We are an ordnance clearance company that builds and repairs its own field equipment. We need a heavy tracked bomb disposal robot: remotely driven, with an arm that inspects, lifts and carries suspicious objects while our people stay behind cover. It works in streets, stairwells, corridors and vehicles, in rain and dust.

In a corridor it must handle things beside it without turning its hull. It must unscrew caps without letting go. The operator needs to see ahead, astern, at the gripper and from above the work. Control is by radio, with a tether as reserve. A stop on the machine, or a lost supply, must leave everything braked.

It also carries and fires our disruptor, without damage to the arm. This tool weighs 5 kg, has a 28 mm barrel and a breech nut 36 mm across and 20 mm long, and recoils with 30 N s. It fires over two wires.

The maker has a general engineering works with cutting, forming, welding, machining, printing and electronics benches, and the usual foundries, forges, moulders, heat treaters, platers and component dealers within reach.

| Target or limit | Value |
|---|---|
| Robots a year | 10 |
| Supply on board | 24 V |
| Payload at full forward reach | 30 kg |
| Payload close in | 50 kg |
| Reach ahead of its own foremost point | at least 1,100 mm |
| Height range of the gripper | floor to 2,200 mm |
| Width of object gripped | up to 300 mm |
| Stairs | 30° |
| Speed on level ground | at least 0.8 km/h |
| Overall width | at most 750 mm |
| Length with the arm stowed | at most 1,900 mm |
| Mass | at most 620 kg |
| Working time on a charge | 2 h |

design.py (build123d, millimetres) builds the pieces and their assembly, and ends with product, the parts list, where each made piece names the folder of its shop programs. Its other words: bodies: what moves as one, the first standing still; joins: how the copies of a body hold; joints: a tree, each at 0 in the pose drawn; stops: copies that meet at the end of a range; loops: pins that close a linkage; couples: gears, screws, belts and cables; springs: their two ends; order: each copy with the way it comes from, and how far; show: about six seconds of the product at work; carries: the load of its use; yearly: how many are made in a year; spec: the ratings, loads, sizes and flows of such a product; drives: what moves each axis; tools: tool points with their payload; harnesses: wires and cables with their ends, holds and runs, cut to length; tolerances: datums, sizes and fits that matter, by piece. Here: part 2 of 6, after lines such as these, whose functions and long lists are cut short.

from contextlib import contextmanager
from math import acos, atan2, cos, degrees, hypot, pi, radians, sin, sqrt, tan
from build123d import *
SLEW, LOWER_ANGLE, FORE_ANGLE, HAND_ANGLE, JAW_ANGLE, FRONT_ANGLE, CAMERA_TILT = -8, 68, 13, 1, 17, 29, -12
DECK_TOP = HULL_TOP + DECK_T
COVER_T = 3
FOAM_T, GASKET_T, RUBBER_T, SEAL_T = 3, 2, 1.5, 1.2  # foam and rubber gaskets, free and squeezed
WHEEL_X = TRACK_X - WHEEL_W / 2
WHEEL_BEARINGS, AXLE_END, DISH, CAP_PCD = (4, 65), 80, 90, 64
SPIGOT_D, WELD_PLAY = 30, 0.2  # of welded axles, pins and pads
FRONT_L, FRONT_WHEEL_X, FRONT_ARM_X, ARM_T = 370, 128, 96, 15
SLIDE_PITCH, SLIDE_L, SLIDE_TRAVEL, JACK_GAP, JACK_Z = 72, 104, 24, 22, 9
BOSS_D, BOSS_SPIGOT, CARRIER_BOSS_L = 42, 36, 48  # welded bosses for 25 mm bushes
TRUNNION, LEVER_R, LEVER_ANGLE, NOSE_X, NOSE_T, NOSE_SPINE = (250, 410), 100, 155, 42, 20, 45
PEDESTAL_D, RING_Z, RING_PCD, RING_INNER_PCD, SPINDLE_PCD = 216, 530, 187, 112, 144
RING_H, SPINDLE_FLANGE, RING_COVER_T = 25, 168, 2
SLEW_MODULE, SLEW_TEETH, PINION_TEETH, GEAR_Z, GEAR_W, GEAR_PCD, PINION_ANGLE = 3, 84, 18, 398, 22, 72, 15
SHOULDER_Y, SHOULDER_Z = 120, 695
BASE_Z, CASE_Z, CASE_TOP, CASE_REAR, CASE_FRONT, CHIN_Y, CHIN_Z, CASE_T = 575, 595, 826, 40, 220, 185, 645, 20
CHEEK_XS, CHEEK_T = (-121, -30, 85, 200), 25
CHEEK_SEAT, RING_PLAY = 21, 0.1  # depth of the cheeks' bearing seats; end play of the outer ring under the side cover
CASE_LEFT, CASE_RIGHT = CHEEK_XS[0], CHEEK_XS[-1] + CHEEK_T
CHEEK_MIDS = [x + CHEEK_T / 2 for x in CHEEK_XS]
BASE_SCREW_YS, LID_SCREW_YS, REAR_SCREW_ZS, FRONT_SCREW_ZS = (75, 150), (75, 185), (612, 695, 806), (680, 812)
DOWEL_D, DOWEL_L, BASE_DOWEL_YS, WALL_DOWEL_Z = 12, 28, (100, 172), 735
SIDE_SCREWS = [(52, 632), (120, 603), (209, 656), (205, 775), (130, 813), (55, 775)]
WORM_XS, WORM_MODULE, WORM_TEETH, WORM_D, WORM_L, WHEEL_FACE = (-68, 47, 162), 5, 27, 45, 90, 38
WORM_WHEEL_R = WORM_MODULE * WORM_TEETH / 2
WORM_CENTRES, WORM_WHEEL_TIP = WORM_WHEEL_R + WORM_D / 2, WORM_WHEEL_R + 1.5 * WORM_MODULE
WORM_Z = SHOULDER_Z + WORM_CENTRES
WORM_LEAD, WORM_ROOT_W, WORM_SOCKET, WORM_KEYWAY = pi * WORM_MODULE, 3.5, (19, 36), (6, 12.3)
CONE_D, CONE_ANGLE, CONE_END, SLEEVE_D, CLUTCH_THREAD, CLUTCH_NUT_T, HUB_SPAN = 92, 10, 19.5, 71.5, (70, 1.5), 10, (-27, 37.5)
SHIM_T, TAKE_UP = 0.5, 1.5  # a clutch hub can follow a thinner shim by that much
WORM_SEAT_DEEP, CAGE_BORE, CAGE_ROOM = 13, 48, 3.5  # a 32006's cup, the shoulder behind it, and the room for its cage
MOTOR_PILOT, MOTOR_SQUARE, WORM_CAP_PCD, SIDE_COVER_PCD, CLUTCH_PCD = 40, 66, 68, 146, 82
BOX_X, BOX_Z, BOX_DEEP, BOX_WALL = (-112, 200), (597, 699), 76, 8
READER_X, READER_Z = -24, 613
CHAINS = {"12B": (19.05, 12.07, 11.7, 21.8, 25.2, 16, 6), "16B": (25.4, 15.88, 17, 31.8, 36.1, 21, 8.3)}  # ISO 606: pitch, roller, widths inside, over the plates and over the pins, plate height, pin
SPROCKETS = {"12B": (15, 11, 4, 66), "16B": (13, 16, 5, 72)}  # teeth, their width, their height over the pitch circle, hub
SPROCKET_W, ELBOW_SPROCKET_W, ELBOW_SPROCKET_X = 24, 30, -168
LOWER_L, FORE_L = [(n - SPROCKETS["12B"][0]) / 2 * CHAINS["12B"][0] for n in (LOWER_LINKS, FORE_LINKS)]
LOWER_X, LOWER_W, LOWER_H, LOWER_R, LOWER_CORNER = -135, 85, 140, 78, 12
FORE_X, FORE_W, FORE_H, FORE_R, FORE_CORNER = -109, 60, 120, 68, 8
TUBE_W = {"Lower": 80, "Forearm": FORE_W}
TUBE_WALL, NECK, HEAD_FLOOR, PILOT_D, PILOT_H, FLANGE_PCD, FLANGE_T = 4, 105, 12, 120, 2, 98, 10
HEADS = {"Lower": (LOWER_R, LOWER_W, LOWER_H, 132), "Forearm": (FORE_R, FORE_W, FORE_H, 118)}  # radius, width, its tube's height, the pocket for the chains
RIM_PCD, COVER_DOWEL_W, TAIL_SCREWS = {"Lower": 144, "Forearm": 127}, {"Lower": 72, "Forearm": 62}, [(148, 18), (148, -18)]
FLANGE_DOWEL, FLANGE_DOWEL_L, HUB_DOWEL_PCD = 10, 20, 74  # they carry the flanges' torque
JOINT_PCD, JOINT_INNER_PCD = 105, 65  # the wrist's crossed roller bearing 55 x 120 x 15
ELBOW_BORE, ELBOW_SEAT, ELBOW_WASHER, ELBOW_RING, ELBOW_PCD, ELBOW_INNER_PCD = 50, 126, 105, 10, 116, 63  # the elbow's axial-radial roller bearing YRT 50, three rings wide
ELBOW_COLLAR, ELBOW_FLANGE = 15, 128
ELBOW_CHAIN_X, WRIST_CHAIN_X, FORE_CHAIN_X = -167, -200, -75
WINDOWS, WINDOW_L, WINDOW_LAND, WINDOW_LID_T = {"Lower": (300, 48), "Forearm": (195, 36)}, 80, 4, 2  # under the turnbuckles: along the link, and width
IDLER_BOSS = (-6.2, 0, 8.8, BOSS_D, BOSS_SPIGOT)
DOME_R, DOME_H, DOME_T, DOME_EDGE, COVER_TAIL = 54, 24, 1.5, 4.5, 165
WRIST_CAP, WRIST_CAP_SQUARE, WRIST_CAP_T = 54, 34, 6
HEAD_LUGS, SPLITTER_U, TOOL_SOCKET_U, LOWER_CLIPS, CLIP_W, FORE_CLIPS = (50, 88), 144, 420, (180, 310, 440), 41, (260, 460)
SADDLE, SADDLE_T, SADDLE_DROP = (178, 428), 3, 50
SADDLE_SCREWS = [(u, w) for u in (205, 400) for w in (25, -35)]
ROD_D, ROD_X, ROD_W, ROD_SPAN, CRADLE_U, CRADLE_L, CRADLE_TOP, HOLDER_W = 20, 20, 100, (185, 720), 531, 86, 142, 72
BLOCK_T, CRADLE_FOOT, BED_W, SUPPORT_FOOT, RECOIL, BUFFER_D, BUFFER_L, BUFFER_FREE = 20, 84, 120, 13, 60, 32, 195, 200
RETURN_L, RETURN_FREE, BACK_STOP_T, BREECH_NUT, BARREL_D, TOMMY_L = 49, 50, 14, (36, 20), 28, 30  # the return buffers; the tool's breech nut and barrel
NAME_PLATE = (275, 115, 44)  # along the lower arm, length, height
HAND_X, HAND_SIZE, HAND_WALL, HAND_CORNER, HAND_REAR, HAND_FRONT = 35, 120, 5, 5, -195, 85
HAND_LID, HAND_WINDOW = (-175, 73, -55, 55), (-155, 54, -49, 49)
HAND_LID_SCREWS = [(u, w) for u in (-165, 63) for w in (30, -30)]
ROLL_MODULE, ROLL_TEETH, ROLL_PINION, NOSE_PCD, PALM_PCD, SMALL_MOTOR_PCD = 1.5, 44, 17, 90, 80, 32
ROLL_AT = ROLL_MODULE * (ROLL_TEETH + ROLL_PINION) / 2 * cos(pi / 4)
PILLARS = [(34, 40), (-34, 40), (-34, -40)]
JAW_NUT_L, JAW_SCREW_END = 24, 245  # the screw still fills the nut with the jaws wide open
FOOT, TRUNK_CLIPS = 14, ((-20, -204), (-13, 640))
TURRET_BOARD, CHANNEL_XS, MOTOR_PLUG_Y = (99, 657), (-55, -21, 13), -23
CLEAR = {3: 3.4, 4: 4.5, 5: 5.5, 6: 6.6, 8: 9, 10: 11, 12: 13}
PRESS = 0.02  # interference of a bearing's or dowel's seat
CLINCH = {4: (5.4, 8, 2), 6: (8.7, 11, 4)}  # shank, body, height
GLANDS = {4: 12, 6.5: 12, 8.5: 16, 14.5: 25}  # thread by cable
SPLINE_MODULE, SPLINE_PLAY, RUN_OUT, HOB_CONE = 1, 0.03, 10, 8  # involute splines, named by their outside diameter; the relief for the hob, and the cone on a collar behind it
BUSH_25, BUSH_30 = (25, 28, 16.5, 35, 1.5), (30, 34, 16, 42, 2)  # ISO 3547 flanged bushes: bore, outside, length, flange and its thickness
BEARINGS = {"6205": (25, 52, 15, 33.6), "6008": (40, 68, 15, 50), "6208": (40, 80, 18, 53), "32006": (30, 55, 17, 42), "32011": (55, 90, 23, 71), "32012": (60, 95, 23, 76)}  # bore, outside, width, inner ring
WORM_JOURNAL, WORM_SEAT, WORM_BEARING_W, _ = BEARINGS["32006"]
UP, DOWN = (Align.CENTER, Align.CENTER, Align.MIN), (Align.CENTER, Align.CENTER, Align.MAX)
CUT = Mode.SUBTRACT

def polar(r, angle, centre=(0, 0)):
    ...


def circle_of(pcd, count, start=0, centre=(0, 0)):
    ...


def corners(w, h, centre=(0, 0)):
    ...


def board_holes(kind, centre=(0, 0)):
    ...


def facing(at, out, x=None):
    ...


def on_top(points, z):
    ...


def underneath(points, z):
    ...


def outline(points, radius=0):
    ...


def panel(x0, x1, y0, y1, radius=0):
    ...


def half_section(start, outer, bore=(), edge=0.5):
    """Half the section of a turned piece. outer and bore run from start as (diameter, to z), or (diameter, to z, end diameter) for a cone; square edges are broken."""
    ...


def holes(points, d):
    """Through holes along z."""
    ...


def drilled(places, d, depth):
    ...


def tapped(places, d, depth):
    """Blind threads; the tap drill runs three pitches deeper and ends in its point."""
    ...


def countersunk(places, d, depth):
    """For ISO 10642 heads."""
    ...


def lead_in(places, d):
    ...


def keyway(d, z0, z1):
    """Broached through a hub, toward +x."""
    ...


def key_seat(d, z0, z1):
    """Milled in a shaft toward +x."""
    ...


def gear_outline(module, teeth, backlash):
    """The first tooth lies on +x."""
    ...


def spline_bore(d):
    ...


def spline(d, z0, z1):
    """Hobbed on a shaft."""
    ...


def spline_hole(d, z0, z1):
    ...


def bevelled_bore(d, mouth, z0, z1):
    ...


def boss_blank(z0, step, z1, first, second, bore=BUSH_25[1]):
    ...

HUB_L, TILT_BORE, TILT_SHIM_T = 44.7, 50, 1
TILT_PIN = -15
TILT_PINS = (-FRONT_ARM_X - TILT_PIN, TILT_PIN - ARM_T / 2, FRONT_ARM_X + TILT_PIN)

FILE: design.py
def tilt_shaft_blank():
    steps = [(TILT_BORE - 0.03, FRONT_ARM_X + ARM_T), (48, FRONT_WHEEL_X + 4), (40, FRONT_WHEEL_X + 22), (38, WHEEL_X + 40), (32, WHEEL_X + WHEEL_BEARINGS[1]), (25, WHEEL_X + AXLE_END)]
    return half_section(-steps[-1][1], [(d, -z) for (d, _), (_, z) in zip(steps[:0:-1], steps[-2::-1])] + steps)


def make_tilt_shaft():
    end = WHEEL_X + AXLE_END
    with BuildPart() as shaft:
        revolve(tilt_shaft_blank(), Axis.Z)
        drilled([facing((0, 25, z), (0, 1, 0)) for z in TILT_PINS], 16, 50)
        tapped([Pos(0, 0, end), *underneath([(0, 0)], -end)], 12, 24)
    return shaft.part


def tilt_hub_blank(bore=TILT_BORE):
    return half_section(ARM_T - HUB_L, [(78, 0), (70, ARM_T)], bevelled_bore(bore, TILT_BORE + 2, ARM_T - HUB_L, ARM_T), 1)


def make_tilt_hub():
    """Bored and cross-reamed once it is welded into its arm or lever."""
    with BuildPart() as hub:
        revolve(tilt_hub_blank(), Axis.Z)
        drilled([facing((0, 39, TILT_PIN), (0, 1, 0))], 16, 78)
    return hub.part


def make_front_arm():
    with BuildPart() as arm:
        with BuildSketch() as shape:
            Polygon((-50, -52), (FRONT_L + 62, -28), (FRONT_L + 62, 28), (-50, 52), align=None)
            fillet(shape.vertices().group_by(Axis.X)[0], 46)
            fillet(shape.vertices().group_by(Axis.X)[-1], 20)
            Circle(35.1, mode=CUT)
            with Locations(*circle_of(SLIDE_PITCH, 2, 0, (FRONT_L, 0))):
                SlotCenterToCenter(SLIDE_TRAVEL, CLEAR[10], mode=CUT)
        extrude(amount=ARM_T)
    return arm.part


def make_tilt_lever():
    with BuildPart() as lever:
        with BuildSketch():
            Circle(46)
            Polygon((0, -18), (LEVER_R, -18), polar(18, 74, (LEVER_R, 0)), polar(46, 74), align=None)
            with Locations((LEVER_R, 0)):
                Circle(18)
            Circle(35.1, mode=CUT)
        extrude(amount=ARM_T)
        holes([(LEVER_R, 0)], 16)
    return lever.part


# ======== Turret
PORT, PORT_D, PORT_ANGLE, PORT_SCREWS = facing((104, 0, 37), (1, 0, 0), (0, 0, 1)), 58, 165, circle_of(46, 6)


def make_pedestal():
    """Its rim encloses the slewing ring."""
    top = RING_Z - DECK_TOP
    with BuildPart() as pedestal:
        revolve(half_section(-4, [(170, 0), (PEDESTAL_D, top + RING_H)], [(160, top), (210.1, top + RING_H)]), Axis.Z)
        holes(circle_of(RING_PCD, 12, -PORT_ANGLE), CLEAR[8])
        drilled([PORT * Pos(0, 0, 5)], PORT_D + 2, 5)
        drilled([PORT], 24, 28)  # inspection port under the slewing ring
        tapped([PORT * Pos(p) for p in PORT_SCREWS], 4, 6)
    return pedestal.part


def make_ring_cover():
    """Bedded on sealant over the slewing ring and its screws; the turret's V-ring runs on it."""
    with BuildPart() as cover:
        Cylinder(PEDESTAL_D / 2, RING_COVER_T, align=UP)
        holes([(0, 0)], SPINDLE_FLANGE + 2)
    return cover.part


def make_port_cover():
    with BuildPart() as cover:
        Cylinder(PORT_D / 2, COVER_T, align=UP)
        holes(PORT_SCREWS, CLEAR[4])
    return cover.part


def make_slew_spindle():
    foot, top = GEAR_Z + GEAR_W - RING_Z, BASE_Z - RING_Z
    with BuildPart() as spindle:
        revolve(half_section(foot - 8, [(54.96, foot), (88, 0), (89.98, RING_H), (136, RING_H + RING_COVER_T), (SPINDLE_FLANGE, top), (59.96, top + 5)], [(40, top + 5)], 1), Axis.Z)
        countersunk(on_top(circle_of(RING_INNER_PCD, 12), top), 8, 20)
        holes(circle_of(SPINDLE_PCD, 6, 15), 10)
        tapped(underneath(circle_of(GEAR_PCD, 6, PINION_ANGLE - SLEW), foot), 8, 16)
        drilled(underneath(circle_of(GEAR_PCD, 6, PINION_ANGLE - SLEW + 30), foot), FLANGE_DOWEL - PRESS, FLANGE_DOWEL_L / 2 + 2)
    return spindle.part


def make_slew_gear():
    """Six dowels take 4.2 kN each at the turret's peak of 900 N m."""
    with BuildPart() as gear:
        extrude(gear_outline(SLEW_MODULE, SLEW_TEETH, 0.15), GEAR_W)
        Hole(27.5)
        chamfer(gear.edges().filter_by(GeomType.CIRCLE).filter_by(lambda e: e.is_closed), 1)
        holes(circle_of(GEAR_PCD, 6), CLEAR[8])
        holes(circle_of(GEAR_PCD, 6, 30), FLANGE_DOWEL)
    return gear.part


def make_slew_pinion():
    with BuildPart() as pinion:
        extrude(gear_outline(SLEW_MODULE, PINION_TEETH, 0.15), GEAR_W + 6)
        Hole(11)
        Box(13.8, 6, GEAR_W + 6, align=(Align.MIN, Align.CENTER, Align.MIN), mode=CUT)  # DIN 6885 keyway
    return pinion.part


BASE_DOWELS, WALL_DOWELS = [(x, y) for x in CHEEK_MIDS for y in BASE_DOWEL_YS], [(x, WALL_DOWEL_Z) for x in CHEEK_MIDS]


def make_shoulder_base():
    with BuildPart() as base:
        extrude(panel(CASE_LEFT, CASE_RIGHT, CASE_REAR - CASE_T, CHIN_Y, 3), CASE_T)
        Cylinder(88, CASE_T, align=UP)
        holes([(0, 0)], 60.2)
        countersunk(on_top(circle_of(SPINDLE_PCD, 6, 15), CASE_T), 10, CASE_T)
        countersunk(underneath([(x, y) for x in CHEEK_MIDS for y in BASE_SCREW_YS], 0), 10, CASE_T)
        holes([(x + READER_X, SHOULDER_Y + s * 24) for x in WORM_XS for s in (1, -1)], 4)
        holes(BASE_DOWELS, DOWEL_D - PRESS)
    return base.part


CHIN = facing(((CHIN_Y + CASE_FRONT) / 2, (CASE_Z + CHIN_Z) / 2, 0), (CHIN_Z - CASE_Z, CHIN_Y - CASE_FRONT, 0), (0, 0, 1))


def cheek(bearing, way, depth):
    """One upright of the shoulder housing, with a bearing seat that opens to the right (1) or left (-1); four dowels keep it in line with the others."""
    outside, mid = BEARINGS[bearing][1], CHEEK_T / 2
    mouth = facing((SHOULDER_Y, SHOULDER_Z, mid + way * mid), (0, 0, way))
    extrude(outline([(CASE_REAR, CASE_Z), (CHIN_Y, CASE_Z), (CASE_FRONT, CHIN_Z), (CASE_FRONT, CASE_TOP), (CASE_REAR, CASE_TOP)]), CHEEK_T)
    drilled([mouth], outside - 8, CHEEK_T)
    drilled([mouth], outside - PRESS, depth)
    lead_in([mouth], outside - PRESS)
    drilled([facing((y, CASE_Z, mid), (0, -1, 0)) for y in BASE_DOWEL_YS] + [facing((y, WALL_DOWEL_Z, mid), (s, 0, 0)) for y, s in ((CASE_REAR, -1), (CASE_FRONT, 1))], DOWEL_D, DOWEL_L / 2 + 2)
    tapped([facing((y, CASE_Z, mid), (0, -1, 0)) for y in BASE_SCREW_YS], 10, 23)
    tapped([facing((y, CASE_TOP, mid), (0, 1, 0)) for y in LID_SCREW_YS], 6, 13)
    tapped([facing((CASE_REAR, z, mid), (-1, 0, 0)) for z in REAR_SCREW_ZS] + [facing((CASE_FRONT, z, mid), (1, 0, 0)) for z in FRONT_SCREW_ZS], 8, 18)
    tapped([Pos(0, 0, mid) * CHIN], 5, 11)


def make_left_cheek():
    with BuildPart() as plate:
        cheek("32012", -1, CHEEK_SEAT)
    return plate.part


def make_shoulder_cheek():
    with BuildPart() as plate:
        cheek("32011", 1, CHEEK_SEAT)
    return plate.part


def make_elbow_cheek():
    with BuildPart() as plate:
        cheek("6208", 1, CHEEK_SEAT)
    return plate.part


def make_right_cheek():
    with BuildPart() as plate:
        cheek("6205", 1, CHEEK_SEAT)
        tapped(on_top(circle_of(SIDE_COVER_PCD, 8, 22.5, (SHOULDER_Y, SHOULDER_Z)), CHEEK_T), 6, 13)
        tapped(on_top(SIDE_SCREWS, CHEEK_T), 5, 11)
    return plate.part


def make_side_plate():
    """Covers the housing's seams on the right."""
    rear, front, top = CASE_REAR - CASE_T, CASE_FRONT + CASE_T, CASE_TOP + 6
    with BuildPart() as plate:
        extrude(outline([(rear, BASE_Z), (CHIN_Y, BASE_Z), (front, CHIN_Z), (front, top), (rear, top)], 4), COVER_T)
        holes([(SHOULDER_Y, SHOULDER_Z)], 169)
        holes(SIDE_SCREWS, CLEAR[5])
    return plate.part


BOX_SCREWS = [(x, z) for x in (-80, -40) for z in (640, 678)] + [(172, 614)]


def make_motor_wall():
    with BuildPart() as wall:
        extrude(panel(CASE_LEFT, CASE_RIGHT, CASE_Z, CASE_TOP), CASE_T)
        holes([(x, WORM_Z) for x in WORM_XS], MOTOR_PILOT)
        drilled(underneath([(x, WORM_Z) for x in WORM_XS], 0), WORM_SEAT - PRESS, WORM_SEAT_DEEP)
        drilled(underneath([(x, WORM_Z) for x in WORM_XS], 0), CAGE_BORE, WORM_SEAT_DEEP + CAGE_ROOM)
        lead_in(underneath([(x, WORM_Z) for x in WORM_XS], 0), WORM_SEAT - PRESS)
        holes(WALL_DOWELS, DOWEL_D - PRESS)
        holes([p for x in WORM_XS for p in corners(MOTOR_SQUARE, MOTOR_SQUARE, (x, WORM_Z))], 6)
        countersunk(on_top([(x, z) for x in CHEEK_MIDS for z in REAR_SCREW_ZS], CASE_T), 8, CASE_T)
        holes([(x + READER_X, READER_Z) for x in WORM_XS], 13)
        holes(BOX_SCREWS, 5)
    return wall.part


def make_worm_wall():
    with BuildPart() as wall:
        extrude(panel(CASE_LEFT, CASE_RIGHT, CHIN_Z, CASE_TOP), CASE_T)
        holes([(x, WORM_Z) for x in WORM_XS], WORM_SEAT - PRESS)
        lead_in(underneath([(x, WORM_Z) for x in WORM_XS], 0), WORM_SEAT - PRESS)
        holes(WALL_DOWELS, DOWEL_D - PRESS)
        holes([p for x in WORM_XS for p in circle_of(WORM_CAP_PCD, 6, 0, (x, WORM_Z))], 6)
        holes([(x, z) for x in CHEEK_MIDS for z in FRONT_SCREW_ZS], CLEAR[8])
    return wall.part


def make_shoulder_lid():
    with BuildPart() as lid:
        extrude(panel(CASE_LEFT, CASE_RIGHT, CASE_REAR - CASE_T, CASE_FRONT + CASE_T, 3), 6)
        holes([(x, y) for x in CHEEK_MIDS for y in LID_SCREW_YS], CLEAR[6])
        holes([(x, SHOULDER_Y) for x in WORM_XS], 6)  # a grease nipple over each mesh
    return lid.part


def make_chin_plate():
    with BuildPart() as plate:
        extrude(panel(CASE_LEFT, CASE_RIGHT, -30, 30, 2), COVER_T)
        holes([(x, 0) for x in CHEEK_MIDS], CLEAR[5])
    return plate.part


def make_side_cover():
    """Its spigot keeps the wrist shaft's bearing in its seat when the worm pushes the wheel to the right."""
    spigot = CHEEK_SEAT - BEARINGS["6205"][2] - RING_PLAY
    with BuildPart() as cover:
        revolve(half_section(-spigot, [(51.8, 0), (168, 6), (120, 12, 108)], [(43, 7), (0, 12)]), Axis.Z)
        holes(circle_of(SIDE_COVER_PCD, 8, 22.5), CLEAR[6])
    return cover.part


WORM_END, WORM_INSET = (CASE_FRONT - CASE_REAR) / 2 + WORM_SEAT_DEEP, CASE_T - WORM_SEAT_DEEP


def make_worm_cap():
    with BuildPart() as cap:
        revolve(half_section(SHIM_T - WORM_INSET, [(WORM_SEAT - 0.1, 0), (79, 6), (52, 16, 48)], [(CAGE_BORE, 0), (0, 16)]), Axis.Z)
        holes(circle_of(WORM_CAP_PCD, 6), CLEAR[6])
    return cap.part


def make_worm_shim():
    with BuildPart() as shim:
        Cylinder(WORM_SEAT / 2 - 0.15, SHIM_T, align=UP)
        holes([(0, 0)], CAGE_BORE + 0.4)
    return shim.part


def worm_blank():
    seat, (bore, deep) = WORM_END - WORM_BEARING_W, WORM_SOCKET
    outside = [(WORM_JOURNAL + PRESS, -seat), (36, 8 - seat), (32, -WORM_L / 2), (WORM_D + 2 * WORM_MODULE, WORM_L / 2), (32, seat - 8), (36, seat), (WORM_JOURNAL + PRESS, WORM_END)]
    return half_section(-WORM_END, outside, [(bore, deep - WORM_END), (bore, deep + 0.3 * bore - WORM_END, 0), (0, WORM_END)])


def make_worm():
    root, top = WORM_D / 2 - 1.25 * WORM_MODULE, WORM_D / 2 + WORM_MODULE + 0.5
    wide = WORM_ROOT_W / 2 + (top - root) * tan(radians(20))
    with BuildPart() as groove:
        with BuildLine():
            Helix(WORM_LEAD, WORM_LEAD, root)
        with BuildSketch(Plane.XZ):
            Polygon((root, -WORM_ROOT_W / 2), (top, -wide), (top, wide), (root, WORM_ROOT_W / 2), align=None)
        sweep(is_frenet=True)
    with BuildPart() as worm:
        revolve(Rot(0, 0, 90) * worm_blank(), Axis.Z)
        for k in range(-4, 4):
            add(Pos(0, 0, k * WORM_LEAD) * groove.part, mode=CUT)
        with Locations((0, 0, -WORM_END)):
            Box(*WORM_KEYWAY[::-1], WORM_SOCKET[1] - 4, align=(Align.MIN, Align.CENTER, Align.MIN), mode=CUT)  # DIN 6885 keyway
    return worm.part


def cone_d(z):
    """The diameter of the clutch's two cones, z from the wheel's middle."""
    return CONE_D + 2 * abs(z) * tan(radians(CONE_ANGLE))


def wheel_flank(r, z, side):
    """The point at radius r, z beside the wheel's middle, that the worm's flank just reaches as the two turn."""
    angles = []
    for k in range(-400, 401):
        near, along = polar(r, k / 10)
        reach = hypot(WORM_CENTRES - near, z) - WORM_D / 2
        if reach <= WORM_MODULE + 0.3:
            flank = side * (WORM_LEAD / 4 + 0.05 - reach * tan(radians(20))) + WORM_LEAD * atan2(z, WORM_CENTRES - near) / (2 * pi)
            angles.append(side * (k / 10 - degrees((along - flank) / WORM_WHEEL_R)))
    return Vector(polar(r, side * max(angles)))


def worm_gap():
    """One tooth space of the wheel, on +x: it wraps the worm, so that the two touch along lines, and its root is round."""
    tip, top = WORM_D / 2 + WORM_MODULE, WORM_WHEEL_TIP + 1
    with BuildPart() as gap:
        for z in [k * (WHEEL_FACE + 1) / 10 for k in range(-5, 6)]:
            low = WORM_CENTRES - sqrt((tip - 0.5) ** 2 - z**2)
            root = WORM_CENTRES - sqrt((tip + 1.5) ** 2 - z**2)
            left, right = [[wheel_flank(low + (top - low) * k / 6, z, side) for k in range(7)] for side in (1, -1)]
            middle, half = (left[0] + right[0]) / 2, (left[0] - right[0]) / 2
            with BuildSketch(Plane.XY.offset(z)):
                with BuildLine():
                    Spline(*left)
                    Spline(*right)
                    Spline(*[middle + half * (sin(radians(a)) / sin(radians(75))) - Vector(low - root, 0) * ((cos(radians(a)) - cos(radians(75))) / (1 - cos(radians(75)))) for a in range(-75, 76, 25)])
                    Line(left[-1], right[-1])
                make_face()
        loft()
    return gap.part


def worm_wheel_blank():
    half = WHEEL_FACE / 2
    return half_section(-half, [(2 * WORM_WHEEL_TIP, half)], [(cone_d(half), -1, cone_d(1)), (cone_d(1), 1), (cone_d(1), half, cone_d(half))], 0)


def make_worm_wheel():
    """Root shear is 75 MPa when the shoulder's clutch slips, and flank pressure 420 MPa with the rated load at full reach."""
    gap = worm_gap()
    with BuildPart() as wheel:
        revolve(worm_wheel_blank(), Axis.Z)
        Torus(WORM_CENTRES, WORM_D / 2 - WORM_MODULE, mode=CUT)  # throat
        with PolarLocations(0, WORM_TEETH):
            add(gap, mode=CUT)
    return wheel.part


CLUTCH_PINS = circle_of(CLUTCH_PCD, 6)


def clutch_hub_blank(d):
    """The shoulder's hub is counterbored to pass over its shaft's step, so that the nut clamps it on the shim."""
    (start, end), thread = HUB_SPAN, CLUTCH_THREAD[0]
    mouth = [(d + 0.6, start + TAKE_UP)] if d == 60 else []
    return half_section(start, [(123.95, start + 6), (cone_d(start + 6), -1.5, cone_d(1.5)), (SLEEVE_D - 0.06, CONE_END + 2), (thread - 2.5, CONE_END + 5.5), (thread, end)], [*mouth, (spline_bore(d), end)])


def clutch_hub(d):
    """Carries the encoder's ring, the fixed cone and the thread of the clutch's nut."""
    with BuildPart() as hub:
        revolve(clutch_hub_blank(d), Axis.Z)
        spline_hole(d, *HUB_SPAN)
        drilled(on_top(CLUTCH_PINS, -1.5), 6, 12)
    return hub.part


def make_shoulder_clutch_hub():
    return clutch_hub(60)


def make_elbow_clutch_hub():
    return clutch_hub(45)


def make_wrist_clutch_hub():
    return clutch_hub(30)


def hub_spacer(bore, width):
    with BuildPart() as spacer:
        revolve(half_section(0, [(bore + 8, width)], [(bore + 0.1, width)], 0.3), Axis.Z)
    return spacer.part


def make_preload_spacer():
    return hub_spacer(60, 5 - SHIM_T)


def make_shoulder_spacer():
    return hub_spacer(55, 4.5)


def make_elbow_spacer():
    return hub_spacer(40, 4.5)


def make_wrist_spacer():
    return hub_spacer(25, 4.5)


def make_idler_spacer():
    return hub_spacer(25, 6)


def make_clutch_cone():
    with BuildPart() as cone:
        revolve(half_section(1.5, [(cone_d(1.5), CONE_END - 1, cone_d(CONE_END - 1)), (cone_d(CONE_END - 1), CONE_END)], [(SLEEVE_D, CONE_END)], 0.3), Axis.Z)
        holes(CLUTCH_PINS, 6.2)
    return cone.part


def clutch_nut_blank(bore=CLUTCH_THREAD[0]):
    return half_section(0, [(144, CLUTCH_NUT_T)], bevelled_bore(bore, CLUTCH_THREAD[0] + 1, 0, CLUTCH_NUT_T))


NUT_HOLES = [facing((*polar(72, a), CLUTCH_NUT_T / 2), (*polar(1, a), 0)) for a in range(0, 360, 45)]


def make_clutch_nut():
    """Set with a pin spanner while the lid is off, on threadlocker."""
    with BuildPart() as nut:
        revolve(clutch_nut_blank(), Axis.Z)
        drilled(NUT_HOLES, 6.2, 8)
    return nut.part


def nut_end(d, bearing_end, length):
    """A bearing seat, a relief and the thread of a lock nut."""
    return [(d - 0.02, bearing_end - 3), (d - 3, bearing_end + 1), (d - 0.02, bearing_end + length)]


def hub_seat(d, x):
    """A shaft's length up to the clutch hub at x, the hob's relief, and the blank of its spline."""
    return [(d - 0.02, x + HUB_SPAN[0]), (d - 5, hub_spline(x)[0]), (d - 0.1, hub_spline(x)[1])]


def hub_spline(x):
    return x + HUB_SPAN[0] + RUN_OUT, x + HUB_SPAN[1] - TAKE_UP


def sprocket_spline(x, end, width=SPROCKET_W):
    """Under a sprocket at x that goes on from the shaft's high (1) or low (-1) end."""
    return sorted((x + end * width / 2, x + end * (RUN_OUT - width / 2)))


def sprocket_seat(d, x, end, width=SPROCKET_W):
    low, high = sprocket_spline(x, end, width)
    return [(d - 5, low), (d - 0.1, high)] if end > 0 else [(d - 0.1, high), (d - 5, high + RUN_OUT)]


NUT_XS, ROLL_KEY, HUB_SPROCKET = (WORM_XS[0] + 65, WORM_XS[1] + 60, WORM_XS[2] + 57), (53, 69), 50
SHOULDER_SPLINES = [hub_spline(WORM_XS[0])]
ELBOW_SPLINES = [sprocket_spline(ELBOW_SPROCKET_X, -1, ELBOW_SPROCKET_W), hub_spline(WORM_XS[1])]
ELBOW_END, ELBOW_SEAT_STEPS = ELBOW_SPROCKET_X - ELBOW_SPROCKET_W / 2, sprocket_seat(45, ELBOW_SPROCKET_X, -1, ELBOW_SPROCKET_W)
WRIST_SPLINES = [sprocket_spline(WRIST_CHAIN_X, -1), hub_spline(WORM_XS[2])]
HUB_SPLINES, IDLER_SPLINES = [sprocket_spline(HUB_SPROCKET, 1)], [sprocket_spline(WRIST_CHAIN_X, -1), sprocket_spline(FORE_CHAIN_X, 1)]


def splined(blank, d, spans):
    with BuildPart() as shaft:
        add(blank)
        for span in spans:
            spline(d, *span)
    return shaft.part


def shoulder_shaft_blank():
    start, end = LOWER_X - PILOT_H, NUT_XS[0] + 14
    with BuildPart() as shaft:
        revolve(half_section(start, [(PILOT_D - 0.2, CASE_LEFT - 4), (72, CASE_LEFT - 2), *hub_seat(60, WORM_XS[0]), *nut_end(55, NUT_XS[0], 14)], [(50, start + 29), (47, end)]), Axis.Z)
        holes(circle_of(FLANGE_PCD, 8, 22.5), 8)
        holes(circle_of(FLANGE_PCD, 8), FLANGE_DOWEL - PRESS)
    return shaft.part


def make_shoulder_shaft():
    """Eight dowels take at most 7.3 kN each when all three clutches slip: 73 MPa on the head's holes."""
    return splined(shoulder_shaft_blank(), 60, SHOULDER_SPLINES)


def elbow_shaft_blank():
    start, end = ELBOW_END, NUT_XS[1] + 13
    with BuildPart() as shaft:
        outside = [*ELBOW_SEAT_STEPS, (44.9, start + ELBOW_SPROCKET_W + HOB_CONE, 54), (54, LOWER_X - PILOT_H - 2.3),
                   *hub_seat(45, WORM_XS[1]), *nut_end(40, NUT_XS[1], 13)]
        revolve(half_section(start, outside, [(BUSH_30[1], start + 15), (31, end)]), Axis.Z)
    return shaft.part


def make_elbow_shaft():
    return splined(elbow_shaft_blank(), 45, ELBOW_SPLINES)


def wrist_shaft_blank():
    start = WRIST_CHAIN_X - SPROCKET_W / 2
    with BuildPart() as shaft:
        revolve(half_section(start, [*sprocket_seat(30, WRIST_CHAIN_X, -1), *hub_seat(30, WORM_XS[2]), *nut_end(25, NUT_XS[2], 9)]), Axis.Z)
        tapped(underneath([(0, 0)], start), 10, 18)
    return shaft.part


def make_wrist_shaft():
    return splined(wrist_shaft_blank(), 30, WRIST_SPLINES)


def make_driver_box():
    (x0, x1), (z0, z1) = BOX_X, BOX_Z
    with BuildPart() as box:
        extrude(panel(x0, x1, z0, z1, 8), BOX_DEEP)
        extrude(Pos(0, 0, 5) * panel(x0 + BOX_WALL, x1 - BOX_WALL, z0 + BOX_WALL, z1 - BOX_WALL, 10), BOX_DEEP, mode=CUT)
        drilled(on_top(BOX_SCREWS, 5), CLEAR[5], 5)
        drilled(on_top([(x + READER_X, READER_Z) for x in WORM_XS], 5), 9, 5)
        drilled(on_top(board_holes("drive", TURRET_BOARD), 5), 3, 5)
        tapped(on_top(BOX_LID_SCREWS, BOX_DEEP), 4, 11)
        drilled(on_top(TRUNK_CLIPS[1:], 5), 4, 5)
        drilled([facing((0, z0, CASE_REAR - CASE_T), (0, -1, 0))], 25, BOX_WALL)  # the trunk from the hull
        drilled([facing((x, z1, BOX_GROMMET), (0, 1, 0)) for x in WORM_XS], 20, BOX_WALL)
        drilled([BOX_GLAND], 16, BOX_WALL)
    return box.part


BOX_LID_SCREWS = [(x, z) for x in (BOX_X[0] + 6, BOX_X[1] - 6) for z in (BOX_Z[0] + 6, BOX_Z[1] - 6)] + [(x, z) for x in (-10, 100) for z in (BOX_Z[0] + 4, BOX_Z[1] - 4)]
BOX_GROMMET, BOX_GLAND = 58, facing((BOX_X[0], 624, 40), (-1, 0, 0))


def make_trunk_seal():
    """Shuts the gap round the spindle's bore, under the driver box."""
    with BuildPart() as seal:
        extrude(panel(-44, 44, -44, CASE_REAR - CASE_T, 2), FOAM_T)
        holes([(0, 0)], 62)
    return seal.part


def make_driver_gasket():
    (x0, x1), (z0, z1) = BOX_X, BOX_Z
    with BuildPart() as gasket:
        extrude(panel(x0, x1, z0, z1, 8), RUBBER_T)
        extrude(panel(x0 + 12, x1 - 12, z0 + 12, z1 - 12, 6), RUBBER_T, mode=CUT)
        holes(BOX_LID_SCREWS, CLEAR[4])
    return gasket.part


def make_driver_lid():
    with BuildPart() as lid:
        extrude(panel(*BOX_X, *BOX_Z, 8), COVER_T)
        holes(BOX_LID_SCREWS, CLEAR[4])
    return lid.part


# ======== Arm links
NECK_SCREWS = {link: [(NECK - 34, s * pcd / 2) for s in (1, -1)] for link, pcd in RIM_PCD.items()}
COVER_DOWELS = {link: [(u, s * w) for u in (24, 48) for s in (1, -1)] for link, w in COVER_DOWEL_W.items()}
HUB_DOWELS, SUPPORT_DOWEL_U = circle_of(HUB_DOWEL_PCD, 4), sum(HEAD_LUGS) / 2
ELBOW_SCREWS = circle_of(ELBOW_PCD, 12)
ELBOW_INNER_SCREWS = [p for k, p in enumerate(circle_of(ELBOW_INNER_PCD, 12, 15)) if k % 6 != 3]  # the other two places hold the bearing's own screws


def rim_screws(link):
    """The first lies over the open neck."""
    return circle_of(RIM_PCD[link], 4)


def arm_head(link):
    """The round end of a link: its floor takes a joint's flange or bearing, and the chains leave by its neck."""
    radius, width, tube, pocket = HEADS[link]
    Cylinder(radius, width, align=UP)
    extrude(panel(0, NECK, -radius, radius), width)
    drilled([Pos(0, 0, width)], pocket, width - HEAD_FLOOR)
    extrude(Pos(0, 0, HEAD_FLOOR) * panel(0, NECK, TUBE_WALL - tube / 2, tube / 2 - TUBE_WALL), width, mode=CUT)
    tapped(on_top(rim_screws(link)[1:] + NECK_SCREWS[link], width), 4, 10)


def flange_seat(bore, dowels):
    drilled(underneath([(0, 0)], 0), PILOT_D, PILOT_H)
    holes([(0, 0)], bore)
    countersunk(on_top(circle_of(FLANGE_PCD, 8, 22.5), HEAD_FLOOR), 8, HEAD_FLOOR)
    holes(dowels, FLANGE_DOWEL)


def make_lower_head():
    with BuildPart() as head:
        arm_head("Lower")
        flange_seat(62, circle_of(FLANGE_PCD, 8))
    return head.part


def make_elbow_head():
    """The lower arm's tip. Its collar seats the elbow's bearing, and a V-ring runs on the collar's face."""
    with BuildPart() as head:
        arm_head("Lower")
        Cylinder(LOWER_R, ELBOW_COLLAR, align=DOWN)
        drilled(underneath([(0, 0)], -ELBOW_COLLAR), ELBOW_SEAT, ELBOW_COLLAR + PILOT_H)
        holes([(0, 0)], ELBOW_WASHER + 1)
        holes(ELBOW_SCREWS, 5)
        drilled(on_top(COVER_DOWELS["Lower"], LOWER_W), 6 - PRESS, 13)
    return head.part

def make_forearm_head():
    with BuildPart() as head:
        arm_head("Forearm")
        flange_seat(57, HUB_DOWELS)
        drilled(underneath([(0, 0)], 0), 86, PILOT_H + 1)
        holes(circle_of(JOINT_PCD, 8), 5)
        drilled(on_top(COVER_DOWELS["Forearm"], FORE_W), 6 - PRESS, 13)
        for d, places in ((8, HEAD_LUGS), (FLANGE_DOWEL, [SUPPORT_DOWEL_U])):
            drilled([facing((u, FORE_R, FORE_W / 2), (0, 1, 0)) for u in places], d, FORE_R - FORE_H / 2 + TUBE_WALL)
    return head.part


def window_screws(link):
    return corners(WINDOW_L + 14, WINDOWS[link][1] - 6)


def arm_tube(link, corner, length):
    """+y is its underside, where a window lets a tommy bar at the turnbuckles."""
    width, height, (u, wide) = TUBE_W[link], HEADS[link][2], WINDOWS[link]
    for wall, mode in ((0, Mode.ADD), (TUBE_WALL, CUT)):
        extrude(Pos(0, 0, NECK) * panel(wall - width / 2, width / 2 - wall, wall - height / 2, height / 2 - wall, corner - wall), length - 2 * NECK, mode=mode)
    window = facing((0, height / 2, u), (0, 1, 0), (0, 0, 1))
    extrude(window * panel(-WINDOW_L / 2, WINDOW_L / 2, -wide / 2, wide / 2, 12), TUBE_WALL, both=True, mode=CUT)
    drilled([window * Pos(p) for p in window_screws(link)], 4, TUBE_WALL)
    root_side = -1 if link == "Lower" else 1
    drilled([facing((s * width / 2, w, at), (s, 0, 0)) for u, w in TAIL_SCREWS for s, at in ((root_side, u), (-1, length - u))], 4, TUBE_WALL)


def make_lower_tube():
    with BuildPart() as tube:
        arm_tube("Lower", LOWER_CORNER, LOWER_L)
        drilled([facing((-TUBE_W["Lower"] / 2, CLIP_W, u), (-1, 0, 0)) for u in LOWER_CLIPS], 4, TUBE_WALL)
    return tube.part


def window_lid(link):
    with BuildPart() as lid:
        with BuildSketch():
            RectangleRounded(WINDOW_L + 28, WINDOWS[link][1] + 2 * WINDOW_LAND, 5)
        extrude(amount=WINDOW_LID_T)
        holes(window_screws(link), CLEAR[4])
    return lid.part


def make_lower_window_lid():
    return window_lid("Lower")


def make_forearm_window_lid():
    return window_lid("Forearm")


def make_lower_strip():
    with BuildPart() as strip:
        extrude(panel(COVER_TAIL + 4, LOWER_L - COVER_TAIL - 4, -22, 22, 6), COVER_T)
    return strip.part


def make_name_plate():
    u, length, height = NAME_PLATE
    with BuildPart() as plate:
        extrude(panel(u - length / 2, u + length / 2, -height / 2, height / 2, 3), 1)
    return plate.part


def make_forearm_tube():
    with BuildPart() as tube:
        arm_tube("Forearm", FORE_CORNER, FORE_L)
        drilled([facing((s * FORE_W / 2, -w, u), (s, 0, 0)) for s in (1, -1) for u, w in SADDLE_SCREWS], 4, TUBE_WALL)
        drilled([facing((0, FORE_H / 2, u), (0, 1, 0)) for u in FORE_CLIPS], 4, TUBE_WALL)
        drilled([facing((-8, FORE_H / 2, TOOL_SOCKET_U + s * 18), (0, 1, 0)) for s in (1, -1)], 4, TUBE_WALL)
        drilled([facing((0, -FORE_H / 2, SPLITTER_U + s * 23), (0, -1, 0)) for s in (1, -1)], 4, TUBE_WALL)
    return tube.part


WRIST_CAP_SCREWS = corners(WRIST_CAP_SQUARE, WRIST_CAP_SQUARE)


def head_cover(link, opening, dowels=(), nuts=()):
    radius = HEADS[link][0]
    with BuildPart() as cover:
        with BuildSketch() as shape:
            Polygon((0, -radius), (NECK + 2, -radius), (COVER_TAIL, -18), (COVER_TAIL, 18), (NECK + 2, radius), (0, radius), align=None)
            fillet(shape.vertices().filter_by_position(Axis.X, 1, COVER_TAIL), 20)
            Circle(radius)
            Circle(opening / 2, mode=CUT)
        extrude(amount=COVER_T)
        holes(rim_screws(link)[1:] + NECK_SCREWS[link] + TAIL_SCREWS, CLEAR[4])
        holes(nuts or rim_screws(link)[:1], CLINCH[4][0])
        if dowels:
            holes(dowels, 6)
    return cover.part


def make_lower_cover():
    return head_cover("Lower", 2 * DOME_R - 20)


def make_forearm_cover():
    return head_cover("Forearm", 30, nuts=WRIST_CAP_SCREWS)


def make_lower_elbow_cover():
    return head_cover("Lower", BOSS_SPIGOT + WELD_PLAY, COVER_DOWELS["Lower"])


def make_forearm_elbow_cover():
    return head_cover("Forearm", BOSS_SPIGOT + WELD_PLAY, COVER_DOWELS["Forearm"])


def make_wrist_cap():
    """Over the nut that keeps the wrist's sprocket on."""
    with BuildPart() as cap:
        with BuildSketch():
            RectangleRounded(WRIST_CAP, WRIST_CAP, 10)
        extrude(amount=WRIST_CAP_T)
        holes(WRIST_CAP_SCREWS, CLEAR[4])
    return cap.part


def make_idler_boss():
    """One in each elbow cover carries an end of the idler, so that each wrist chain pulls on its own link and not across the elbow's bearing."""
    with BuildPart() as boss:
        revolve(boss_blank(*IDLER_BOSS), Axis.Z)
    return boss.part


def dome_line(link, out):
    """Crown, knuckle and rim of the dome, that far outside its inner face."""
    knuckle = 6
    crown = (DOME_R**2 + DOME_H**2) / (2 * DOME_H) - knuckle
    angle = degrees(atan2(DOME_R, crown + knuckle - DOME_H))
    return ([polar(crown + out, f * angle - 90, (0, crown)) for f in (0, 0.5, 1)],
            [polar(knuckle - out, 90 + f * angle, (DOME_R, DOME_H - knuckle)) for f in (1, 0.5, 0)], (RIM_PCD[link] / 2 + DOME_EDGE, DOME_H - out))


def head_dome(link):
    faces = dome_line(link, 0), dome_line(link, DOME_T)
    with BuildPart() as dome:
        with BuildSketch(Plane.XZ):
            with BuildLine():
                for crown, knuckle, rim in faces:
                    ThreePointArc(*crown)
                    ThreePointArc(*knuckle)
                    Line(knuckle[2], rim)
                Line((0, 0), (0, -DOME_T))
                Line(*[rim for *_, rim in faces])
            make_face()
        revolve(axis=Axis.Z)
        holes(rim_screws(link), CLEAR[4])
    return dome.part


def make_lower_dome():
    return head_dome("Lower")


def make_joint_dome():
    return head_dome("Forearm")


HUB_FACE = LOWER_X - PILOT_H + 2 * ELBOW_RING


def elbow_hub_blank():
    with BuildPart() as hub:
        outside = [*ELBOW_SEAT_STEPS, (44.9, HUB_FACE - 3 * ELBOW_RING, ELBOW_BORE - 0.02), (ELBOW_BORE - 0.02, HUB_FACE), (ELBOW_FLANGE, FORE_X - 0.5), (PILOT_D - 0.2, HUB_FACE + FLANGE_T)]
        revolve(half_section(ELBOW_END, outside, [(BUSH_30[1], ELBOW_END + 15), (31, HUB_FACE + FLANGE_T - 15), (BUSH_30[1], HUB_FACE + FLANGE_T)]), Axis.Z)
        holes(circle_of(FLANGE_PCD, 8, 22.5), 8)
        holes(ELBOW_INNER_SCREWS, 5)
        holes(HUB_DOWELS, FLANGE_DOWEL - PRESS)
    return hub.part


def make_elbow_hub():
    """The chain pulls 9.8 kN with the rated load and 15.1 when the clutch slips. That leaves it a safety of 6.1 and 4.0, and the bearing's radial row 5.0 and 3.3; its axial rows take the overhang, with 9."""
    return splined(elbow_hub_blank(), 45, ELBOW_SPLINES[:1])


def joint_hub_blank():
    """The wrist's; a V-ring runs on the face of its flange."""
    end = HUB_SPROCKET + SPROCKET_W / 2
    with BuildPart() as hub:
        outside = [(2 * FORE_R, FLANGE_T - 1.5), (PILOT_D - 2, FLANGE_T), (76, FLANGE_T + 1), (54.98, end - SPROCKET_W - HOB_CONE), (54.98, end - SPROCKET_W, 44.9), *sprocket_seat(45, HUB_SPROCKET, 1)]
        revolve(half_section(0, outside, [(31, end)]), Axis.Z)
        holes(circle_of(FLANGE_PCD, 8, 22.5), 8)
        countersunk(underneath(circle_of(JOINT_INNER_PCD, 8), 0), 5, 11)
    return hub.part


def make_joint_hub():
    return splined(joint_hub_blank(), 45, HUB_SPLINES)


def idler_shaft_blank():
    start, collar, end = LOWER_X - LOWER_W - 9, FORE_CHAIN_X - SPROCKET_W / 2, FORE_X + FORE_W + 9
    with BuildPart() as shaft:
        revolve(half_section(start, [(24.97, WRIST_CHAIN_X - SPROCKET_W / 2), *sprocket_seat(30, WRIST_CHAIN_X, -1), (29.98, FORE_X + PILOT_H + 2.3),
                                     (38, collar - HOB_CONE), (38, collar, 29.9), *sprocket_seat(30, FORE_CHAIN_X, 1), (24.97, end)]), Axis.Z)
    return shaft.part


def make_idler_shaft():
    return splined(idler_shaft_blank(), 30, IDLER_SPLINES)


def pitch_radius(size):
    return CHAINS[size][0] / 2 / sin(pi / SPROCKETS[size][0])


def chain_sprocket_blank(d, size="12B"):
    """z = 0 is the chain's plane."""
    _, wide, tip, hub = SPROCKETS[size]
    start, width = (-SPROCKET_W / 2, SPROCKET_W) if size == "12B" else (ELBOW_END - ELBOW_CHAIN_X, ELBOW_SPROCKET_W)
    return half_section(start, [(hub, -wide / 2), (2 * (pitch_radius(size) + tip), wide / 2), (hub, start + width)], [(spline_bore(d), start + width)])


def chain_sprocket(d, size="12B"):  # ISO 606
    roller, (teeth, wide, *_) = CHAINS[size][1], SPROCKETS[size]
    seat = roller / 2 + 0.15
    with BuildPart() as sprocket:
        revolve(chain_sprocket_blank(d, size), Axis.Z)
        with BuildSketch():
            with PolarLocations(pitch_radius(size), teeth):
                Circle(seat)
                Polygon(polar(seat, -115), (roller / 2, -0.8 * roller), (roller / 2, 0.8 * roller), polar(seat, 115), align=None)
        extrude(amount=wide, both=True, mode=CUT)
        spline_hole(d, -SPROCKET_W, SPROCKET_W)
    return sprocket.part


def make_chain_sprocket_30():
    return chain_sprocket(30)


def make_chain_sprocket_45():
    return chain_sprocket(45)


def make_elbow_sprocket():
    return chain_sprocket(45, "16B")


# ======== Tool holder: the cradle recoils on two fixed rods, and its sleeves squeeze the buffers against the breech block; two short buffers catch its return
RODS = [(ROD_X, ROD_W), (-ROD_X, ROD_W)]
BUFFER_U, CRADLE_REAR, SUPPORT_U = ROD_SPAN[0] + BLOCK_T, CRADLE_U - CRADLE_L / 2, CRADLE_U + CRADLE_L / 2 + RETURN_L
BREECH_SCREWS = [(u - BLOCK_T / 2, 71) for u in (BUFFER_U, CRADLE_REAR - RECOIL)]


def make_holder_plate():
    with BuildPart() as plate:
        extrude(panel(*SADDLE, -SADDLE_DROP, 82, 6), SADDLE_T)
        holes(SADDLE_SCREWS, CLEAR[4])
        holes(BREECH_SCREWS, CLEAR[8])
    return plate.part


def block_screws():
    tapped([facing((s * FORE_W / 2, BREECH_SCREWS[0][1], BLOCK_T / 2), (s, 0, 0)) for s in (1, -1)], 8, 15)


def make_breech_block():
    a, b, top = FORE_W / 2, HOLDER_W / 2, 178
    with BuildPart() as block:
        extrude(outline([(-a, FORE_H / 2), (a, FORE_H / 2), (a, 83), (b, 89), (b, top), (-b, top), (-b, 89), (-a, 83)], 2), BLOCK_T)
        extrude(panel(-16, 16, BED_W - 2, 200, 15), BLOCK_T, mode=CUT)  # the tool recoils through here
        holes(RODS, ROD_D)
        block_screws()
    return block.part


def make_recoil_stop():
    with BuildPart() as block:
        extrude(panel(-FORE_W / 2, FORE_W / 2, FORE_H / 2, ROD_W - 5, 2), BLOCK_T)
        holes(RODS, BUFFER_D + 2)
        block_screws()
    return block.part


def make_recoil_sleeve():
    length = CRADLE_REAR - BUFFER_U - BUFFER_L
    with BuildPart() as sleeve:
        revolve(half_section(0, [(BUFFER_D, length)], [(ROD_D + 0.5, length)]), Axis.Z)
    return sleeve.part


ROD_SET_SCREWS = [facing((s * HOLDER_W / 2, SUPPORT_U + BLOCK_T / 2, ROD_W), (s, 0, 0)) for s in (1, -1)]
SUPPORT_SCREWS = [(0, FORE_L - u) for u in HEAD_LUGS]


def make_rod_support():
    """Its foot lies under the cradle, and is dowelled to the forearm's head against the return buffers' push."""
    with BuildPart() as support:
        extrude(Pos(0, 0, FORE_R) * panel(-HOLDER_W / 2, HOLDER_W / 2, FORE_L - NECK + 3, SUPPORT_U + BLOCK_T, 2), SUPPORT_FOOT)
        extrude(Pos(0, 0, FORE_R) * panel(-HOLDER_W / 2, HOLDER_W / 2, SUPPORT_U, SUPPORT_U + BLOCK_T, 2), BED_W - 2 - FORE_R)
        drilled([facing((x, SUPPORT_U + BLOCK_T, w), (0, 1, 0)) for x, w in RODS], ROD_D, BLOCK_T)
        drilled(ROD_SET_SCREWS, 6, 10)
        countersunk(on_top(SUPPORT_SCREWS, FORE_R + SUPPORT_FOOT), 8, SUPPORT_FOOT)
        holes([(0, FORE_L - SUPPORT_DOWEL_U)], FLANGE_DOWEL - PRESS)
    return support.part


def make_muzzle_block():
    with BuildPart() as block:
        extrude(panel(-HOLDER_W / 2, HOLDER_W / 2, 72, 160, 8), 40)
        holes([(0, BED_W + BARREL_D / 2)], BARREL_D + 6)  # the tool goes in tilted, over the cradle's back stop
        holes(RODS, ROD_D)
        drilled([facing((x, 72, 20), (0, -1, 0)) for x, _ in RODS], 6, 22)
    return block.part


def make_tool_cradle():
    """The tool's breech nut drops into a cross groove, so that the back stop takes the shot and the bed's end the return; the clamp only holds it down."""
    nut_d, nut_l = BREECH_NUT
    groove = BACK_STOP_T - CRADLE_L / 2
    with BuildPart() as cradle:
        extrude(Pos(0, 0, CRADLE_FOOT) * panel(-HOLDER_W / 2, HOLDER_W / 2, -CRADLE_L / 2, CRADLE_L / 2, 2), CRADLE_TOP - CRADLE_FOOT)
        extrude(Pos(0, 0, BED_W) * panel(-BARREL_D / 2 - 1, BARREL_D / 2 + 1, groove, CRADLE_L), CRADLE_TOP, mode=CUT)  # the bed
        extrude(Pos(0, 0, BED_W + (BARREL_D - nut_d) / 2 - 0.5) * panel(-HOLDER_W, HOLDER_W, groove, groove + nut_l + 0.2), CRADLE_TOP, mode=CUT)
        extrude(Pos(0, 0, BED_W + 8) * panel(-10, 10, -CRADLE_L, groove), CRADLE_TOP, mode=CUT)  # for the firing lead
        drilled([facing((x, CRADLE_L / 2, w), (0, 1, 0)) for x, w in RODS], ROD_D + 3, CRADLE_L)
        tapped(on_top(circle_of(52, 2), CRADLE_TOP), 8, TOMMY_L - 8)
    return cradle.part


def make_tool_clamp():
    with BuildPart() as clamp:
        extrude(panel(-HOLDER_W / 2, HOLDER_W / 2, -40, 65, 8), 10)
        holes(circle_of(52, 2), CLEAR[8])
    return clamp.part


def make_holder_rod():
    with BuildPart() as rod:
        revolve(half_section(0, [(ROD_D - 0.04, ROD_SPAN[1] - ROD_SPAN[0])], edge=1), Axis.Z)
    return rod.part


# ======== Hand: z runs from the wrist axis toward the jaws, and -y is up
END_SCREW_US = (HAND_REAR + 8, HAND_FRONT - 8)
HAND_CABLE_U, HAND_CAMERA_U, HAND_CAMERA_SCREWS = -110, 70, [(0, -40), (0, 10)]


def square(size, radius, z):
    return Pos(0, 0, z) * panel(-size / 2, size / 2, -size / 2, size / 2, radius)


def end_screws(u, half):
    return [facing((x, s * half, u), (0, s, 0)) for s in (1, -1) for x in (44, -44)]


def make_hand_tube():
    half = HAND_SIZE / 2
    with BuildPart() as tube:
        extrude(square(HAND_SIZE, HAND_CORNER, HAND_REAR), HAND_FRONT - HAND_REAR)
        extrude(square(HAND_SIZE - 2 * HAND_WALL, HAND_CORNER - HAND_WALL, HAND_REAR), HAND_FRONT - HAND_REAR, mode=CUT)
        extrude(Plane.YZ.offset(half - HAND_WALL - 1) * panel(*HAND_WINDOW[2:], *HAND_WINDOW[:2], 10), 10, mode=CUT)  # service window
        drilled([facing((-half, w, u), (-1, 0, 0)) for u, w in circle_of(FLANGE_PCD, 8, 22.5)], CLEAR[8], HAND_WALL)
        drilled([facing((-half, 0, 0), (-1, 0, 0))], CLEAR[10], HAND_WALL)
        drilled([facing((half, w, u), (1, 0, 0)) for u, w in HAND_LID_SCREWS], 4, HAND_WALL)
        drilled([p for u in END_SCREW_US for p in end_screws(u, half)], CLEAR[6], HAND_WALL)
        drilled([facing((x, -half, u), (0, -1, 0)) for x, u in HAND_CAMERA_SCREWS], 5, HAND_WALL)
        drilled([facing((0, s * half, HAND_CABLE_U), (0, s, 0)) for s in (1, -1)], GLANDS[6.5], HAND_WALL)
    return tube.part


def make_hand_gasket():
    with BuildPart() as gasket:
        extrude(panel(*HAND_LID, 8), RUBBER_T)
        extrude(panel(*HAND_WINDOW, 10), RUBBER_T, mode=CUT)
        holes(HAND_LID_SCREWS, CLEAR[4])
    return gasket.part


def make_hand_lid():
    with BuildPart() as lid:
        extrude(panel(*HAND_LID, 8), COVER_T)
        holes(HAND_LID_SCREWS, CLEAR[4])
    return lid.part


def make_camera_plate():
    with BuildPart() as plate:
        extrude(outline([(-16, -55), (16, -55), (36, 50), (36, 95), (-36, 95), (-36, 50)], 6), 6)
        holes(HAND_CAMERA_SCREWS, CLEAR[5])
        holes(circle_of(56, 2, 0, (0, HAND_CAMERA_U)), 4)
    return plate.part


def hand_end(thickness):
    """A plate with a spigot that goes into the hand's tube."""
    spigot = HAND_SIZE - 2 * HAND_WALL - 0.4
    extrude(square(HAND_SIZE, HAND_CORNER, -thickness), thickness)
    extrude(square(spigot, 5, 0), 15)
    tapped(end_screws(8, spigot / 2), 6, 13)


def make_hand_back():
    with BuildPart() as back:
        hand_end(5)
        tapped(on_top(board_holes("node"), 15), 3, 10)
    return back.part


def make_hand_front():
    with BuildPart() as front:
        hand_end(10)
        holes([(0, 0)], 78)
        holes(circle_of(NOSE_PCD, 4), CLEAR[5])
        tapped(on_top([(-x, y) for x, y in PILLARS], 15), 5, 14)
    return front.part


def make_roll_nose():
    with BuildPart() as nose:
        revolve(half_section(70, [(77.96, 95), (104, 128), (104, 150, 84)], [(68 - PRESS, 85), (62, 135), (68 - PRESS, 150)]), Axis.Z)
        tapped(underneath(circle_of(NOSE_PCD, 4), 95), 5, 13)
    return nose.part


def make_roll_spindle():
    with BuildPart() as spindle:
        revolve(half_section(40, [(29.98, 49), (27.5, 52), (29.98, 70.5), (39.99, 150), (48, 152), (94, 164)], [(16, 52), (13, 143), (16, 155), (26.2, 164)]), Axis.Z)
        holes(circle_of(PALM_PCD, 4, 45), 8)
        key_seat(30, *ROLL_KEY)
    return spindle.part


def make_roll_gear():
    with BuildPart() as gear:
        extrude(gear_outline(ROLL_MODULE, ROLL_TEETH, 0.1), 14)
        Cylinder(24, 20, align=UP)
        Hole(15)
        keyway(30, 0, 20)
    return gear.part


def make_roll_pinion():
    with BuildPart() as pinion:
        extrude(gear_outline(ROLL_MODULE, ROLL_PINION, 0.1), 15)
        Hole(5)
        Box(6.4, 3, 15, align=(Align.MIN, Align.CENTER, Align.MIN), mode=CUT)  # DIN 6885 keyway
    return pinion.part


def make_roll_motor_plate():
    at = (ROLL_AT, -ROLL_AT)
    with BuildPart() as plate:
        extrude(panel(-46, 53, -53, 48, 8), 6)
        holes([(0, 0)], 48)
        holes([at], 22.2)
        countersunk(on_top(circle_of(SMALL_MOTOR_PCD, 4, 0, at), 6), 4, 6)
        holes(PILLARS, CLEAR[5])
    return plate.part


def make_jaw_motor_plate():
    with BuildPart() as plate:
        extrude(outline([(-46, -48), (-15, -48), (46, 13), (46, 48), (-46, 48)], 6), 6)
        holes([(0, 0)], 22.2)
        countersunk(on_top(circle_of(SMALL_MOTOR_PCD, 4), 6), 4, 6)
        holes(PILLARS, CLEAR[5])
    return plate.part


def jaw_screw_blank():
    return half_section(17, [(11.97, 164), (24, 172), (11, 177), (14, JAW_SCREW_END)])


def make_jaw_screw():
    """The grip's 12.6 kN pass through its cross pin, in double shear with a safety of 2."""
    with BuildPart() as screw:
        revolve(jaw_screw_blank(), Axis.Z)
        drilled([facing((0, 6, 24), (0, 1, 0))], 6, 12)
    return screw.part


def make_jaw_coupling():
    with BuildPart() as coupling:
        revolve(half_section(2, [(24, 31)], [(10, 16.5), (12, 31)]), Axis.Z)
        drilled([facing((0, 12, 24), (0, 1, 0))], 6, 24)
        Box(6.4, 3, 31, align=(Align.MIN, Align.CENTER, Align.MIN), mode=CUT)  # DIN 6885 keyway
    return coupling.part
